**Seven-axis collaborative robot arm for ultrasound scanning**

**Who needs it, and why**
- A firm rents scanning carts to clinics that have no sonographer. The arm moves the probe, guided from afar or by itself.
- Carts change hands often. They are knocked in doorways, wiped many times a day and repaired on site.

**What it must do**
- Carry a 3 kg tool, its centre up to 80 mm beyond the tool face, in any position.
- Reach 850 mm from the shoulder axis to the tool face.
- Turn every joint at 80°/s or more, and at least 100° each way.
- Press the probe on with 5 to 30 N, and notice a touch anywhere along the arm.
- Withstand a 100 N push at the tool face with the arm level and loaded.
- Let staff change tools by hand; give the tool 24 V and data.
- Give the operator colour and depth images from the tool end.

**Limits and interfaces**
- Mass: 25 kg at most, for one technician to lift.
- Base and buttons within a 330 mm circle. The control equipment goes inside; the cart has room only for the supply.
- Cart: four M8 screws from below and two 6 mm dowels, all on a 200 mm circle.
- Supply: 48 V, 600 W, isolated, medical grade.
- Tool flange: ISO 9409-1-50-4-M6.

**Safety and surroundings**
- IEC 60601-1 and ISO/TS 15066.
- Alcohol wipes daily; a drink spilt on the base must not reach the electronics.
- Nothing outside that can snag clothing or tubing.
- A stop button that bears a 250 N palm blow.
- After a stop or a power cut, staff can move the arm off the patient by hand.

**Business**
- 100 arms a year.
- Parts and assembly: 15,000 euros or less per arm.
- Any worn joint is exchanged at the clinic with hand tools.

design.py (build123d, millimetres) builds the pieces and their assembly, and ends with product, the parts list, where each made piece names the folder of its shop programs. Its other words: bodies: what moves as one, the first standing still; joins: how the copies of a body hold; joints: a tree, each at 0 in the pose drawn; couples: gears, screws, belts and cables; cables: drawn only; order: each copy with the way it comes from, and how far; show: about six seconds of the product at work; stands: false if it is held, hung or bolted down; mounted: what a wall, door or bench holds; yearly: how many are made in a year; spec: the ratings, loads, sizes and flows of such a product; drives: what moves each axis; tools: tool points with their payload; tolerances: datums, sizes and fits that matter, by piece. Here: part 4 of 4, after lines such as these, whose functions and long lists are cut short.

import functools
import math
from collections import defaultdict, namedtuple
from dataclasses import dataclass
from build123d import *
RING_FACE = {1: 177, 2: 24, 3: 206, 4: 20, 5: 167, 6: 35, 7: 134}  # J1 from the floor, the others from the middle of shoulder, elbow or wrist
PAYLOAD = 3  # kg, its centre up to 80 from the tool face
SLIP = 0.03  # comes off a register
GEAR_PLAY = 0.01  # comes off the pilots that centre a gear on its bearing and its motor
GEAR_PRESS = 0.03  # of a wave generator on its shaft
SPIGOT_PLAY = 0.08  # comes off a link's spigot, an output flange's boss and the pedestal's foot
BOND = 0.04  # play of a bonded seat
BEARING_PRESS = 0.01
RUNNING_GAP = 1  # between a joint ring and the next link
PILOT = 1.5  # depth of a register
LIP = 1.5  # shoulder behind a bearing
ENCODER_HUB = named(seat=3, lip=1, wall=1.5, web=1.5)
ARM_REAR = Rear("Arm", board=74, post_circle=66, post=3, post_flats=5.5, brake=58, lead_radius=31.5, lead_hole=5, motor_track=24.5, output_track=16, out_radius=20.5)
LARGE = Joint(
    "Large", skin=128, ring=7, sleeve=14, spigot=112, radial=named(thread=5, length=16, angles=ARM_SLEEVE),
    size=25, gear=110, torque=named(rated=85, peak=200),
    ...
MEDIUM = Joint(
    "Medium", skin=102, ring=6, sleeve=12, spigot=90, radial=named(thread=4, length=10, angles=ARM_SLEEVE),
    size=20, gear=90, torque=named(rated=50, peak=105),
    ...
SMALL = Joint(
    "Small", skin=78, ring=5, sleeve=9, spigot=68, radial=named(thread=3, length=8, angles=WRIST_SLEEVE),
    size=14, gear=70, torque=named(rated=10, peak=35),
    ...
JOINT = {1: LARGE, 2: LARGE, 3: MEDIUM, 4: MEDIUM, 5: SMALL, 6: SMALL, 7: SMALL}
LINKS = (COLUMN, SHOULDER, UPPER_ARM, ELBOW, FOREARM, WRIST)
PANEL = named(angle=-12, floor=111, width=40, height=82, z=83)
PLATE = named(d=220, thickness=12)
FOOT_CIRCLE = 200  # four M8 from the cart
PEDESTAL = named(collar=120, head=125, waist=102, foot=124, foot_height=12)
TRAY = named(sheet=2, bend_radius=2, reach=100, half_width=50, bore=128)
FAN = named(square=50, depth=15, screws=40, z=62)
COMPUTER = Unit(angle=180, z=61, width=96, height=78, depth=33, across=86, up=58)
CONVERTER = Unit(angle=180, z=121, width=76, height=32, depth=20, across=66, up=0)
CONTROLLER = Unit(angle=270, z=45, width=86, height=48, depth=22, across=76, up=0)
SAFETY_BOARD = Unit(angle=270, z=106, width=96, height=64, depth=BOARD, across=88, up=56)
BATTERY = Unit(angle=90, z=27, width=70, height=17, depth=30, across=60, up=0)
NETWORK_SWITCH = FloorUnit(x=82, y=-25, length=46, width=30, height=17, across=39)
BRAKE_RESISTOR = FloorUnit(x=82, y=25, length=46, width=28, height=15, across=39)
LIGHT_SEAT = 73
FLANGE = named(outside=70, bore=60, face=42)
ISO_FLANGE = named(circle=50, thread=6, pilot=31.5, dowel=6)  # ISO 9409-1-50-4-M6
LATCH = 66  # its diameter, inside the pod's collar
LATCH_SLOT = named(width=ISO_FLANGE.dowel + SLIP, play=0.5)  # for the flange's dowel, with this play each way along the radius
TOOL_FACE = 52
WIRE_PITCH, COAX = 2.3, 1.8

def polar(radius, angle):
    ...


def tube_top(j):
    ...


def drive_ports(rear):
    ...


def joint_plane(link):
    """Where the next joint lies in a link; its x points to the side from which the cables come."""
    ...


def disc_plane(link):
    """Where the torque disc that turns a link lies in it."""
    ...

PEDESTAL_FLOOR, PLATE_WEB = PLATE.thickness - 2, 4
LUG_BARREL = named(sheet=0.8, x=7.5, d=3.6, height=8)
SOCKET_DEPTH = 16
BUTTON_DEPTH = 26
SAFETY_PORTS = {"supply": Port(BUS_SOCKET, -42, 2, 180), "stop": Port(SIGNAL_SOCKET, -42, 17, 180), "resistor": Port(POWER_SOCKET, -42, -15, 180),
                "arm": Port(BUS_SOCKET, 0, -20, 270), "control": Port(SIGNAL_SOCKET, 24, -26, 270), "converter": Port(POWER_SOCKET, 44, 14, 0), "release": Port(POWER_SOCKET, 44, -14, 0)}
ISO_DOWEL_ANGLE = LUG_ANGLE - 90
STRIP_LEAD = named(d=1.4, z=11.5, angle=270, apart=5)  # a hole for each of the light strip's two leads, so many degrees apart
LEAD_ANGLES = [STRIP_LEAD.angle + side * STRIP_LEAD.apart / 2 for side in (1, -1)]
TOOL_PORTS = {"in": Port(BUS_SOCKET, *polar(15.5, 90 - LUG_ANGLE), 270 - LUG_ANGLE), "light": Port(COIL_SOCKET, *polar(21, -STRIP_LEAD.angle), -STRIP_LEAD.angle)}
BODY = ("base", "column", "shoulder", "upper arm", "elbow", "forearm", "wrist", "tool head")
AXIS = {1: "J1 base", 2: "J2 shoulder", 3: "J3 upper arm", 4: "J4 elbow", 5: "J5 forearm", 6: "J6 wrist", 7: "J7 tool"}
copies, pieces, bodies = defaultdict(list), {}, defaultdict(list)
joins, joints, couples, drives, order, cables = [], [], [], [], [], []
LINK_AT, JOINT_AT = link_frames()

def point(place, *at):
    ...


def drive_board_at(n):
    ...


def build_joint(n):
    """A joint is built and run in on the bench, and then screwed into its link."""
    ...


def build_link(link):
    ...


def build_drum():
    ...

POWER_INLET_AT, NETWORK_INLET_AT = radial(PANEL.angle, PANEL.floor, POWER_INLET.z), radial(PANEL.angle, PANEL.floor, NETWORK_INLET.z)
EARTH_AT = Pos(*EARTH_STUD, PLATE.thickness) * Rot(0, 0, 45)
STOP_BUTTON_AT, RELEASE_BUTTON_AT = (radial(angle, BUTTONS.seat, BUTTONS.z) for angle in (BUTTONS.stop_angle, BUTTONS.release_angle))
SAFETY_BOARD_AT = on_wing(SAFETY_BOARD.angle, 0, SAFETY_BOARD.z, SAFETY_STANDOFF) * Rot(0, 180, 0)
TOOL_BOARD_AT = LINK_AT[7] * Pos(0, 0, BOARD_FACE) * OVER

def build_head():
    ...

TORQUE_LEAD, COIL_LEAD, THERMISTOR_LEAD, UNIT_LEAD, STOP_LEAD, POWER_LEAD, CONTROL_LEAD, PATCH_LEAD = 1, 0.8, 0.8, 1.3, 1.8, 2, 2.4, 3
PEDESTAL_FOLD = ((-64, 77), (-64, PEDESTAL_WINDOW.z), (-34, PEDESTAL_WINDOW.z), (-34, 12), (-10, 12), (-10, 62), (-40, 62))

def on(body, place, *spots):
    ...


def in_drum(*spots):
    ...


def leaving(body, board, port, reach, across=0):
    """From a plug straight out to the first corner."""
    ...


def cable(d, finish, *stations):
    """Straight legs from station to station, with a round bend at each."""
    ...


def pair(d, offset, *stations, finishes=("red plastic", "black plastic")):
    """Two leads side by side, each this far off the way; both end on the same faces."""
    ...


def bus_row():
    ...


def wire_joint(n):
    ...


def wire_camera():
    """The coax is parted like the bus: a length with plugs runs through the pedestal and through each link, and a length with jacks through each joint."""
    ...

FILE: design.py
def wire_drum():
    safety = lambda name, reach, across=0: leaving("base", SAFETY_BOARD_AT, SAFETY_PORTS[name], reach, across)
    inlet = lambda up, across, reach: on("base", POWER_INLET_AT, (up, across, -SOCKET_DEPTH), (up, across, -SOCKET_DEPTH - reach))
    floor = PLATE.thickness + TRAY.sheet
    computer, converter, controller = (unit.depth + TRAY.sheet - TRAY.reach for unit in (COMPUTER, CONVERTER, CONTROLLER))
    switch = floor + NETWORK_SWITCH.height
    for d, finish, across in bus_row():
        cable(d, finish, *inlet(-across + 2, 0, 14), *in_drum((64, -58, 104 - across)), *safety("supply", 6, across)[::-1])
        cable(d, finish, *safety("arm", 9, across), *in_drum(*[(-across, *spot) for spot in PEDESTAL_FOLD]), *leaving("base", drive_board_at(1), drive_ports(ARM_REAR)["in"], 8, across)[::-1])
    for finish, across in (("red plastic", -WIRE_PITCH), ("black plastic", WIRE_PITCH)):
        cable(POWER_LEAD, finish, *safety("converter", 14, across), *in_drum((-83, -50, 120 + across), (-83, -CONVERTER.width / 2, 120 + across)))
        cable(POWER_LEAD, "white plastic", *safety("resistor", 6, across), *in_drum((62, -52, 86 - across), (72, 0, 70 - across), (82, 25 + 2 * across, 44), (82, 25 + 2 * across, floor + BRAKE_RESISTOR.height)))
    cable(POWER_LEAD, "green plastic", *inlet(-5, 0, 9), *in_drum((66, -46, 66)), *on("base", EARTH_AT, (LUG_BARREL.x, 0, 24), (LUG_BARREL.x, 0, LUG_BARREL.height)))
    loop = in_drum((32, 76, 105), (44, 74, 50), (62, 56, 50), (66, 44, 110), (72, 0, 114), (62, -52, 120))  # pays out when the black band is opened
    pair(STOP_LEAD, (0.8, 0.6, 1.2), *on("base", STOP_BUTTON_AT, (0, 0, -BUTTON_DEPTH), (0, 0, -BUTTON_DEPTH - 23)), *loop, *safety("stop", 8)[::-1], finishes=("yellow plastic",) * 2)  # a pair for each contact
    battery = lambda y: in_drum((-BATTERY.width / 2, y, BATTERY.z), (-BATTERY.width / 2 - 10, y, BATTERY.z))
    button = lambda up, reach: on("base", RELEASE_BUTTON_AT, (up, 0, -BUTTON_DEPTH), (up, 0, -BUTTON_DEPTH - reach))
    past_pedestal = lambda across: [*in_drum((-58, 22, 76 + across), (-58, -64, 76 + across)), *safety("release", 14, across)[::-1]]
    cable(UNIT_LEAD, "orange plastic", *battery(88), *in_drum((-36, 72, 78)), *button(-3, 12)[::-1])
    cable(UNIT_LEAD, "orange plastic", *button(3, 16), *in_drum((-44, 64, 108), (-47, 58, 60), (-56, 48, 60)), *past_pedestal(-WIRE_PITCH))  # its loop pays out likewise
    for finish, y, across in (("red plastic", 76, 0), ("black plastic", 80, WIRE_PITCH)):
        cable(UNIT_LEAD, finish, *battery(y), *in_drum((-54, y - 8, 70 + across)), *past_pedestal(across))
    cable(CONTROL_LEAD, "blue plastic", *safety("control", SAFETY_BOARD.z + SAFETY_PORTS["control"].y - CONTROLLER.z - CONTROLLER.height / 2))
    pair(UNIT_LEAD, (0, 0.8, 0), *in_drum((converter, 36, 112), (-52, 36, 112), (-52, 40, 90), (computer, 40, 90)))
    pair(UNIT_LEAD, (0.8, 0.8, 0), *in_drum((converter, -32, 112), (-60, -32, 112), (-36, -60, 60), (-36, controller, 60)))
    pair(UNIT_LEAD, (-0.6, 0.8, 0), *in_drum((converter, 32, 128), (-66, 32, 128), (-18, 90, 103), (-18, 90, FAN.z + FAN.square / 2)))
    pair(UNIT_LEAD, (0.8, 0, 0.9), *in_drum((converter, 28, 120), (-64, 28, 120), (-30, 64, 84), (30, 62, 72), (62, 22, 52), (71, -12, 44), (71, -12, switch)))
    cable(PATCH_LEAD, "grey plastic", *on("base", NETWORK_INLET_AT, (0, 0, -SOCKET_DEPTH), (0, 0, -SOCKET_DEPTH - 13)), *in_drum((*polar(PANEL.floor - SOCKET_DEPTH - 13, PANEL.angle), switch)))
    cable(PATCH_LEAD, "grey plastic", *in_drum((90, -35, switch), (90, -35, 52), (36, -58, 52), (36, controller, 52)))
    cable(PATCH_LEAD, "grey plastic", *in_drum((76, -33, switch), (76, -33, 44), (22, -66, 38), (-22, -66, 38), (-46, -40, 40), (computer, -40, 40)))


def lay_cables():
    wire_drum()
    for n in JOINT:
        wire_joint(n)
    wire_camera()
    for angle, across, finish in zip(LEAD_ANGLES, (-0.45, 0.45), ("red plastic", "black plastic")):
        start = leaving(BODY[7], TOOL_BOARD_AT, TOOL_PORTS["light"], 5, across)
        cable(COIL_LEAD, finish, *start, *on(BODY[7], LINK_AT[7], *[(*polar(radius, angle), STRIP_LEAD.z) for radius in (26, LIGHT_SEAT / 2)]))


if __name__ == "__main__":
    build_drum()
    for each in LINKS:
        build_joint(each.number)
        build_link(each)
    build_joint(7)
    build_head()
    lay_cables()
    assembly = Compound(children=[
        *copies["Base plate"],  # Base plate
        *copies["Pedestal"],  # Pedestal
        *copies["Pedestal screw"],  # Pedestal screw
        *copies["Electronics tray"],  # Electronics tray
        *copies["Clinch standoff"],  # Clinch standoff
        *copies["Safety board"],  # Safety board
        *copies["Bus socket"],  # Bus socket
        *copies["Bus plug"],  # Bus plug
        *copies["Signal socket"],  # Signal socket
        *copies["Signal plug"],  # Signal plug
        *copies["Power socket"],  # Power socket
        *copies["Power plug"],  # Power plug
        *copies["Board screw M3, thread lock"],  # Board screw M3, thread lock
        *copies["Computer"],  # Computer
        *copies["Unit screw M3x6"],  # Unit screw M3x6
        *copies["Converter"],  # Converter
        *copies["Motion controller"],  # Motion controller
        *copies["Release battery"],  # Release battery
        *copies["Fan"],  # Fan
        *copies["Fan filter"],  # Fan filter
        *copies["Air duct"],  # Air duct
        *copies["Unit screw M3x12"],  # Unit screw M3x12
        *copies["Skirt"],  # Skirt
        *copies["Window grommet"],  # Window grommet
        *copies["Earth terminal"],  # Earth terminal
        *copies["Earth screw"],  # Earth screw
        *copies["Skirt screw, thread lock"],  # Skirt screw, thread lock
        *copies["Tray screw"],  # Tray screw
        *copies["Network switch"],  # Network switch
        *copies["Brake resistor"],  # Brake resistor
        *copies["Black band"],  # Black band
        *copies["Socket panel"],  # Socket panel
        *copies["Panel yoke"],  # Panel yoke
        *copies["Button seat"],  # Button seat
        *copies["Button backing"],  # Button backing
        *copies["Power inlet"],  # Power inlet
        *copies["Panel nut M20"],  # Panel nut M20
        *copies["Network inlet"],  # Network inlet
        *copies["Panel nut M16"],  # Panel nut M16
        *copies["Stop button"],  # Stop button
        *copies["Release button"],  # Release button
        *copies["Seam strap"],  # Seam strap
        *copies["Seam insert"],  # Seam insert
        *copies["Seam screw"],  # Seam screw
        *copies["Drum top"],  # Drum top
        *copies["Top insert"],  # Top insert
        *copies["Drum pillar"],  # Drum pillar
        *copies["Pillar screw"],  # Pillar screw
        *copies["Large motor housing"],  # Large motor housing
        *copies["Large stator"],  # Large stator
        *copies["Large motor shaft"],  # Large motor shaft
        *copies["Large rotor"],  # Large rotor
        *copies["Large bearing inner ring"],  # Large bearing inner ring
        *copies["Large bearing outer ring"],  # Large bearing outer ring
        *copies["Large wave spring"],  # Large wave spring
        *copies["Large front shield"],  # Large front shield
        *copies["Large motor seal"],  # Large motor seal
        *copies["Large gear O ring"],  # Large gear O ring
        *copies["Large flexspline"],  # Large flexspline
        *copies["Large circular spline"],  # Large circular spline
        *copies["Large wave generator"],  # Large wave generator
        *copies["Hub set screw, thread lock"],  # Hub set screw, thread lock
        *copies["Large crossed roller outer ring"],  # Large crossed roller outer ring
        *copies["Large crossed roller inner ring"],  # Large crossed roller inner ring
        *copies["Tie screw M2x20, thread lock"],  # Tie screw M2x20, thread lock
        *copies["Large output flange"],  # Large output flange
        *copies["Large output seal"],  # Large output seal
        *copies["Large cable tube"],  # Large cable tube
        *copies["Large tube liner"],  # Large tube liner
        *copies["Large flange O ring"],  # Large flange O ring
        *copies["Large brake"],  # Large brake
        *copies["Large brake disc"],  # Large brake disc
        *copies["Board shim"],  # Board shim
        *copies["Flange tie screw M2x16, thread lock"],  # Flange tie screw M2x16, thread lock
        *copies["Large board standoff, thread lock"],  # Large board standoff, thread lock
        *copies["Large encoder hub"],  # Large encoder hub
        *copies["Large tube bearing inner ring"],  # Large tube bearing inner ring
        *copies["Large tube bearing outer ring"],  # Large tube bearing outer ring
        *copies["Large motor encoder ring"],  # Large motor encoder ring
        *copies["Large output encoder ring"],  # Large output encoder ring
        *copies["Arm drive board"],  # Arm drive board
        *copies["Encoder read head"],  # Encoder read head
        *copies["Seat dowel"],  # Seat dowel
        *copies["Large joint ring"],  # Large joint ring
        *copies["Large stop pin"],  # Large stop pin
        *copies["Large wiper"],  # Large wiper
        *copies["Large fixing screw"],  # Large fixing screw
        *copies["Large torque disc"],  # Large torque disc
        *copies["Large strain gauge ring"],  # Large strain gauge ring
        *copies["Large gauge plug"],  # Large gauge plug
        *copies["Large output screw"],  # Large output screw
        *copies["Large socket holder"],  # Large socket holder
        *copies["Harness socket"],  # Harness socket
        *copies["Harness plug"],  # Harness plug
        *copies["Coax jack"],  # Coax jack
        *copies["Coax plug"],  # Coax plug
        *copies["Coax saddle"],  # Coax saddle
        *copies["Cable sleeve"],  # Cable sleeve
        *copies["Cable tie"],  # Cable tie
        *copies["Motor socket"],  # Motor socket
        *copies["Motor plug"],  # Motor plug
        *copies["Coil socket"],  # Coil socket
        *copies["Coil plug"],  # Coil plug
        *copies["Column"],  # Column
        *copies["Large sleeve screw, thread lock"],  # Large sleeve screw, thread lock
        *copies["Large screw band"],  # Large screw band
        *copies["Shoulder"],  # Shoulder
        *copies["Medium motor housing"],  # Medium motor housing
        *copies["Medium stator"],  # Medium stator
        *copies["Medium motor shaft"],  # Medium motor shaft
        *copies["Medium rotor"],  # Medium rotor
        *copies["Medium bearing inner ring"],  # Medium bearing inner ring
        *copies["Medium bearing outer ring"],  # Medium bearing outer ring
        *copies["Medium wave spring"],  # Medium wave spring
        *copies["Medium front shield"],  # Medium front shield
        *copies["Medium motor seal"],  # Medium motor seal
        *copies["Medium gear O ring"],  # Medium gear O ring
        *copies["Medium flexspline"],  # Medium flexspline
        *copies["Medium circular spline"],  # Medium circular spline
        *copies["Medium wave generator"],  # Medium wave generator
        *copies["Medium crossed roller outer ring"],  # Medium crossed roller outer ring
        *copies["Medium crossed roller inner ring"],  # Medium crossed roller inner ring
        *copies["Medium output flange"],  # Medium output flange
        *copies["Medium output seal"],  # Medium output seal
        *copies["Medium cable tube"],  # Medium cable tube
        *copies["Medium tube liner"],  # Medium tube liner
        *copies["Medium flange O ring"],  # Medium flange O ring
        *copies["Tie screw M2x16, thread lock"],  # Tie screw M2x16, thread lock
        *copies["Medium brake"],  # Medium brake
        *copies["Medium brake disc"],  # Medium brake disc
        *copies["Medium board standoff, thread lock"],  # Medium board standoff, thread lock
        *copies["Medium encoder hub"],  # Medium encoder hub
        *copies["Medium tube bearing inner ring"],  # Medium tube bearing inner ring
        *copies["Medium tube bearing outer ring"],  # Medium tube bearing outer ring
        *copies["Medium motor encoder ring"],  # Medium motor encoder ring
        *copies["Medium output encoder ring"],  # Medium output encoder ring
        *copies["Medium joint ring"],  # Medium joint ring
        *copies["Medium stop pin"],  # Medium stop pin
        *copies["Medium wiper"],  # Medium wiper
        *copies["Medium fixing screw"],  # Medium fixing screw
        *copies["Medium torque disc"],  # Medium torque disc
        *copies["Medium strain gauge ring"],  # Medium strain gauge ring
        *copies["Medium gauge plug"],  # Medium gauge plug
        *copies["Medium output screw"],  # Medium output screw
        *copies["Medium socket holder"],  # Medium socket holder
        *copies["Upper arm"],  # Upper arm
        *copies["Medium sleeve screw, thread lock"],  # Medium sleeve screw, thread lock
        *copies["Medium screw band"],  # Medium screw band
        *copies["Elbow"],  # Elbow
        *copies["Small motor housing"],  # Small motor housing
        *copies["Small stator"],  # Small stator
        *copies["Small motor shaft"],  # Small motor shaft
        *copies["Small rotor"],  # Small rotor
        *copies["Small bearing inner ring"],  # Small bearing inner ring
        *copies["Small bearing outer ring"],  # Small bearing outer ring
        *copies["Small wave spring"],  # Small wave spring
        *copies["Small front shield"],  # Small front shield
        *copies["Small motor seal"],  # Small motor seal
        *copies["Small gear O ring"],  # Small gear O ring
        *copies["Small flexspline"],  # Small flexspline
        *copies["Small circular spline"],  # Small circular spline
        *copies["Small wave generator"],  # Small wave generator
        *copies["Small crossed roller outer ring"],  # Small crossed roller outer ring
        *copies["Small crossed roller inner ring"],  # Small crossed roller inner ring
        *copies["Small output flange"],  # Small output flange
        *copies["Small output seal"],  # Small output seal
        *copies["Small cable tube"],  # Small cable tube
        *copies["Small tube liner"],  # Small tube liner
        *copies["Small flange O ring"],  # Small flange O ring
        *copies["Flange tie screw M2x12, thread lock"],  # Flange tie screw M2x12, thread lock
        *copies["Small brake"],  # Small brake
        *copies["Small brake disc"],  # Small brake disc
        *copies["Small board standoff, thread lock"],  # Small board standoff, thread lock
        *copies["Small encoder hub"],  # Small encoder hub
        *copies["Small tube bearing inner ring"],  # Small tube bearing inner ring
        *copies["Small tube bearing outer ring"],  # Small tube bearing outer ring
        *copies["Small motor encoder ring"],  # Small motor encoder ring
        *copies["Small output encoder ring"],  # Small output encoder ring
        *copies["Wrist drive board"],  # Wrist drive board
        *copies["Slim bus socket"],  # Slim bus socket
        *copies["Slim bus plug"],  # Slim bus plug
        *copies["Board screw M2.5, thread lock"],  # Board screw M2.5, thread lock
        *copies["Small joint ring"],  # Small joint ring
        *copies["Small stop pin"],  # Small stop pin
        *copies["Small wiper"],  # Small wiper
        *copies["Small fixing screw"],  # Small fixing screw
        *copies["Small torque disc"],  # Small torque disc
        *copies["Small strain gauge ring"],  # Small strain gauge ring
        *copies["Small gauge plug"],  # Small gauge plug
        *copies["Small output screw"],  # Small output screw
        *copies["Small socket holder"],  # Small socket holder
        *copies["Forearm"],  # Forearm
        *copies["Small sleeve screw, thread lock"],  # Small sleeve screw, thread lock
        *copies["Small screw band"],  # Small screw band
        *copies["Wrist"],  # Wrist
        *copies["Tool flange"],  # Tool flange
        *copies["Tool board"],  # Tool board
        *copies["Contact block"],  # Contact block
        *copies["Spring contact"],  # Spring contact
        *copies["Board spacer"],  # Board spacer
        *copies["Flange dowel"],  # Flange dowel
        *copies["Contact block O ring"],  # Contact block O ring
        *copies["Grommet"],  # Grommet
        *copies["Lead bush"],  # Lead bush
        *copies["Camera pod"],  # Camera pod
        *copies["Pod cover"],  # Pod cover
        *copies["Light strip"],  # Light strip
        *copies["Light ring"],  # Light ring
        *copies["Depth camera"],  # Depth camera
        *copies["Depth lens"],  # Depth lens
        *copies["Colour lens"],  # Colour lens
        *copies["Emitter glass"],  # Emitter glass
        *copies["Camera screw"],  # Camera screw
        *copies["Lens mask"],  # Lens mask
        *copies["Camera window"],  # Camera window
        *copies["Latch body"],  # Latch body
        *copies["Lock pin"],  # Lock pin
        *copies["Flange screw, thread lock"],  # Flange screw, thread lock
        *copies["Face plate"],  # Face plate
        *copies["Face screw, thread lock"],  # Face screw, thread lock
    ])


def move(seconds, *turns):
    return {"move": dict(zip(AXIS.values(), turns)), "seconds": seconds}


def tolerances():
    """Seats and registers, and the faces in a joint's chains of lengths, that the shop holds closer than its usual work."""
    held, spot = {}, lambda place, d, z: point(place, *polar(d / 2, 10), z)

    def hold(name, face, register, *seats, faces=(), place=Pos(), zone=0.04):
        """face: diameter and z of a point on datum A; register and seats: diameter, z and band, the first of them datum B; faces: diameter, z and plus or minus from A."""
        features = [{"at": spot(place, d, z), "size": band, **({"position": zone, "ra": 0.8} if k else {})} for k, (d, z, band) in enumerate((register, *seats))]
        features += [{"at": spot(place, d, z), "place": within} for d, z, within in faces]
        held[name] = {"general": "ISO 2768-mK", "datums": [spot(place, *face), spot(place, *register[:2])], "features": features}

    for j in (LARGE, MEDIUM, SMALL):
        rim, bearing, width, journal, seal = j.gear - 1.5, j.bearing.outside, j.bearing.width, j.journal + BEARING_PRESS, j.seals.width / 2
        hold(f"{j.name} motor housing", (rim, j.shield_bottom), (j.stator + BOND, j.core_top, "H7"), (bearing, j.floor_top - width / 2, "H7"),
             faces=[(rim, j.seat, 0.03), (j.housing - 3, j.floor_bottom, 0.05), (bearing - 1, j.floor_bottom + LIP, 0.1)])
        hold(f"{j.name} front shield", (rim, j.hat_bottom), (j.hat.bore - GEAR_PLAY, j.hat_bottom + PILOT / 2, "h6"), (j.stator + BOND - SLIP, j.shield_bottom - PILOT / 2, "h7"),
             (bearing, j.front_bearing + width / 2, "H7"), (j.seals.rear, j.nose_top - seal, "H8"), faces=[(rim, j.shield_bottom, 0.03), (bearing - 1, j.front_bearing + width, 0.05)], zone=0.03)
        hold(f"{j.name} motor shaft", (j.journal + 1.5, j.front_bearing), (journal, j.front_bearing + width / 2, "js5"), (journal, j.floor_top - width / 2, "js5"),
             (j.end + GEAR_PRESS, j.spline_bottom + 2, "js5"), (j.motor.bore - BOND, j.core_top - 2, "h7"), (j.seal_track, j.nose_top - seal, "h8"), (j.end - SLIP, j.front_seal + 0.7, "h8"),
             (j.end - SLIP, j.floor_bottom - 0.5, "h6"), faces=[(j.shaft.bore + 1, j.shaft_bottom, 0.05), (j.journal + 1.5, j.floor_top, 0.05)], zone=0.03)
        hold(f"{j.name} output flange", (j.spline.d - 1, j.spline_top), (j.spline.d + SLIP, j.spline_top - PILOT / 2, "H7"), (j.boss - SPIGOT_PLAY, j.flange_top + 1.5, "h7"), (j.tube, tube_top(j) - 1, "H7"),
             (j.seals.front, j.front_seal + seal, "H8"), faces=[(j.boss + 2, j.flange_top, 0.03)])
        hold(f"{j.name} encoder hub", (j.end - LIP / 2, j.shaft_bottom), (j.end, j.shaft_bottom + ENCODER_HUB.seat / 2, "H7"), (j.tube_bearing.outside - BEARING_PRESS, j.hub_bottom + 2, "JS7"),
             (j.barrel - BOND, j.hub_bottom + 1, "h7"), faces=[(j.barrel + 1.5, j.hub_bottom + ENCODER_HUB.web, 0.03), (j.tube_bearing.outside - 1, j.hub_bottom + j.tube_bearing.width, 0.03)], zone=0.03)
        hold(f"{j.name} torque disc", (j.boss + 2, j.flange_top), (j.boss, j.flange_top + 1.5, "H7"), (j.spigot - SPIGOT_PLAY, RUNNING_GAP + 1.5, "h7"),
             faces=[(j.spigot - 1.3, RUNNING_GAP, 0.05), (j.stop_circle, RUNNING_GAP + j.stop_depth, 0.05), (j.spigot - 2, j.disc_top, 0.05)])
        hold(f"{j.name} joint ring", (j.spline.d + 6, j.race_top), (j.spline.d + 4, -j.ring / 2, "H11"), faces=[(j.skin - 2, 0, 0.05)])
    for link in LINKS:
        driver, j, sleeve = JOINT[link.number], JOINT[link.number + 1], disc_plane(link).location
        hold(link.name, (j.gear - 1, j.seat), (j.gear, j.race_top - j.race.width / 2, "H8"), faces=[(j.gear + 3, j.mouth, 0.05)], place=joint_plane(link).location)
        held[link.name]["features"] += [{"at": spot(sleeve, driver.spigot, RUNNING_GAP + 2), "size": "H8", "position": 0.1}, {"at": spot(sleeve, driver.spigot - 1, driver.disc_top), "place": 0.05},
                                        {"at": spot(sleeve, driver.spigot + 3, RUNNING_GAP), "place": 0.05}]
    hold("Pedestal", (LARGE.gear - 1, LARGE.seat), (LARGE.gear, LARGE.race_top - LARGE.race.width / 2, "H8"), (PEDESTAL.foot - SPIGOT_PLAY, PEDESTAL_FLOOR + 1 - RING_FACE[1], "h8"),
         faces=[(LARGE.gear + 3, LARGE.mouth, 0.05)], place=Pos(0, 0, RING_FACE[1]), zone=0.1)
    hold("Base plate", (PEDESTAL.foot - 3, PEDESTAL_FLOOR), (PEDESTAL.foot, PEDESTAL_FLOOR + 1, "H8"))
    hold("Tool flange", (SMALL.spigot - 2, SMALL.disc_top), (SMALL.spigot, RUNNING_GAP + 2, "H8"), (ISO_FLANGE.pilot, FLANGE.face - 2, "H7"), faces=[(LIGHT_SEAT, RUNNING_GAP, 0.05)])
    hold("Latch body", (LATCH - 3, FLANGE.face), (ISO_FLANGE.pilot - SLIP, FLANGE.face - 2, "h7"))
    slot_end = polar((ISO_FLANGE.circle + LATCH_SLOT.width) / 2 + LATCH_SLOT.play, ISO_DOWEL_ANGLE)
    held["Latch body"]["features"].append({"at": point(Pos(), *slot_end, FLANGE.face + 2), "size": "H9"})
    return held


product = {
    "name": "Seven-axis medical collaborative robot arm",
    "yearly": 100,
    "pieces": pieces,
    "bodies": dict(bodies),
    "joins": joins,
    "joints": joints,
    "couples": couples,
    "drives": drives,
    "tools": [{"on": "Face plate-1", "at": point(LINK_AT[7], 0, 0, TOOL_FACE), "payload_kg": PAYLOAD}],
    # Supply: 48 V, 12.5 A from the cart's isolated medical supply, at the power inlet; a fuse of 15 A on the safety board.
    #   48 V unswitched, about 1 A, fused at 4 A: to the converter, which gives 12 V 4 A (computer, fan, switch) and 24 V 4 A (motion controller), and to the battery's charger.
    #   48 V arm bus, 11 A at most: safety board, through two switches in series, of which the second blocks both ways, and a shunt that trips them at a lasting 11.5 A, then from drive board to drive board,
    #   and to the tool board. Each wrist board has a fuse of 6.3 A at its inlet, the tool board and each brake one of 1 A.
    #   3.3 V, 0.3 A on each board for controller, CAN, encoders and gauges; 12 V on the safety board for the stop channels; 24 V, 0.5 A on the tool board.
    # Motors: the three-phase bridge of the joint's drive board, three phase wires; 11, 8 and 4 A rms at peak torque for large, medium and small.
    # Brakes: a red and a black lead, a switch on each: the board pulses the upper one to 24 V to lift and 12 V to hold, and stop channel A holds the lower one, across which a 60 V clamp empties the coil.
    # Heat: a thermistor in each winding (white pair, in the motor's plug), one at the bridge, one at a standoff on the brake. A drive lowers its current from 100 C in the winding, and stops the arm at 120 C or with 60 C at the standoff.
    # Encoders: two read heads on the underside of each board. Torque sensor: supply pair (violet) and data pair (pink) through the cable tube.
    # Stop: two channels, each through a contact of the pendant (blue and yellow at the inlet) and one of the button, then up the arm (yellow); test pulses find a line that is fed from elsewhere.
    #   Channel A cuts the brakes' coils in 3 ms, and they are empty 10 ms later; it also drops when the supply falls under 40 V, and the drives then short their motors.
    #   Channel B has every drive slow down, and disables its gate driver after 0.17 s at least. After 0.25 to 0.6 s each opens its switch.
    # Release: while its button is held, the 24 V battery (orange, limited to 3.4 A, fused at 4 A) feeds the arm with channel A up and B down: no motor runs, and a drive opens its brake only while its joint is led by hand.
    # Tool: 24 V, an RS-485 pair and four signals; the 24 V comes on once the seated tool grounds its first contact. No stop line and no CAN line leaves the arm.
    # Data: CAN FD (blue) from the motion controller; Ethernet (grey) from the inlet over the switch to computer and controller; camera coax (tan), which also feeds it.
    # Brake resistor: chopper on the safety board, behind a slow fuse of 1 A; one that stays on trips both switches.
    # Fan: 12 V from the converter. Light strip: tool board. Earth (green): inlet to a screw of its own in the base plate.
    # Bus and coax unplug at each drive board, and at the mouth of each of the first six joints. A twisted pair is drawn as one lead
    "cables": cables,
    "order": order,
    "tolerances": tolerances(),
    "stands": False,
    "mounted": ["Base plate-1"],
    "show": [move(1.2, -25, -18, 0, -12, 90, 1, -60), move(1.1, -7, 19, -20, -1, 111, -43, -90), move(0.7, 0, 16, 0, 1, 90, -47, -90),
             move(0.8, 4, 20, 25, -1, 64, -42, -90), move(1.3, 4, 20, 25, -1, 64, -42, 85), move(1.2, 0, 0, 0, 0, 0, 0, 0)],
    "spec": {"grams": 20000,
             "volts": 48, "watts": 600, "mates": [["Base plate-1", f"PCD {FOOT_CIRCLE}"], ["Tool flange-1", f"PCD {ISO_FLANGE.circle}"]]},
}
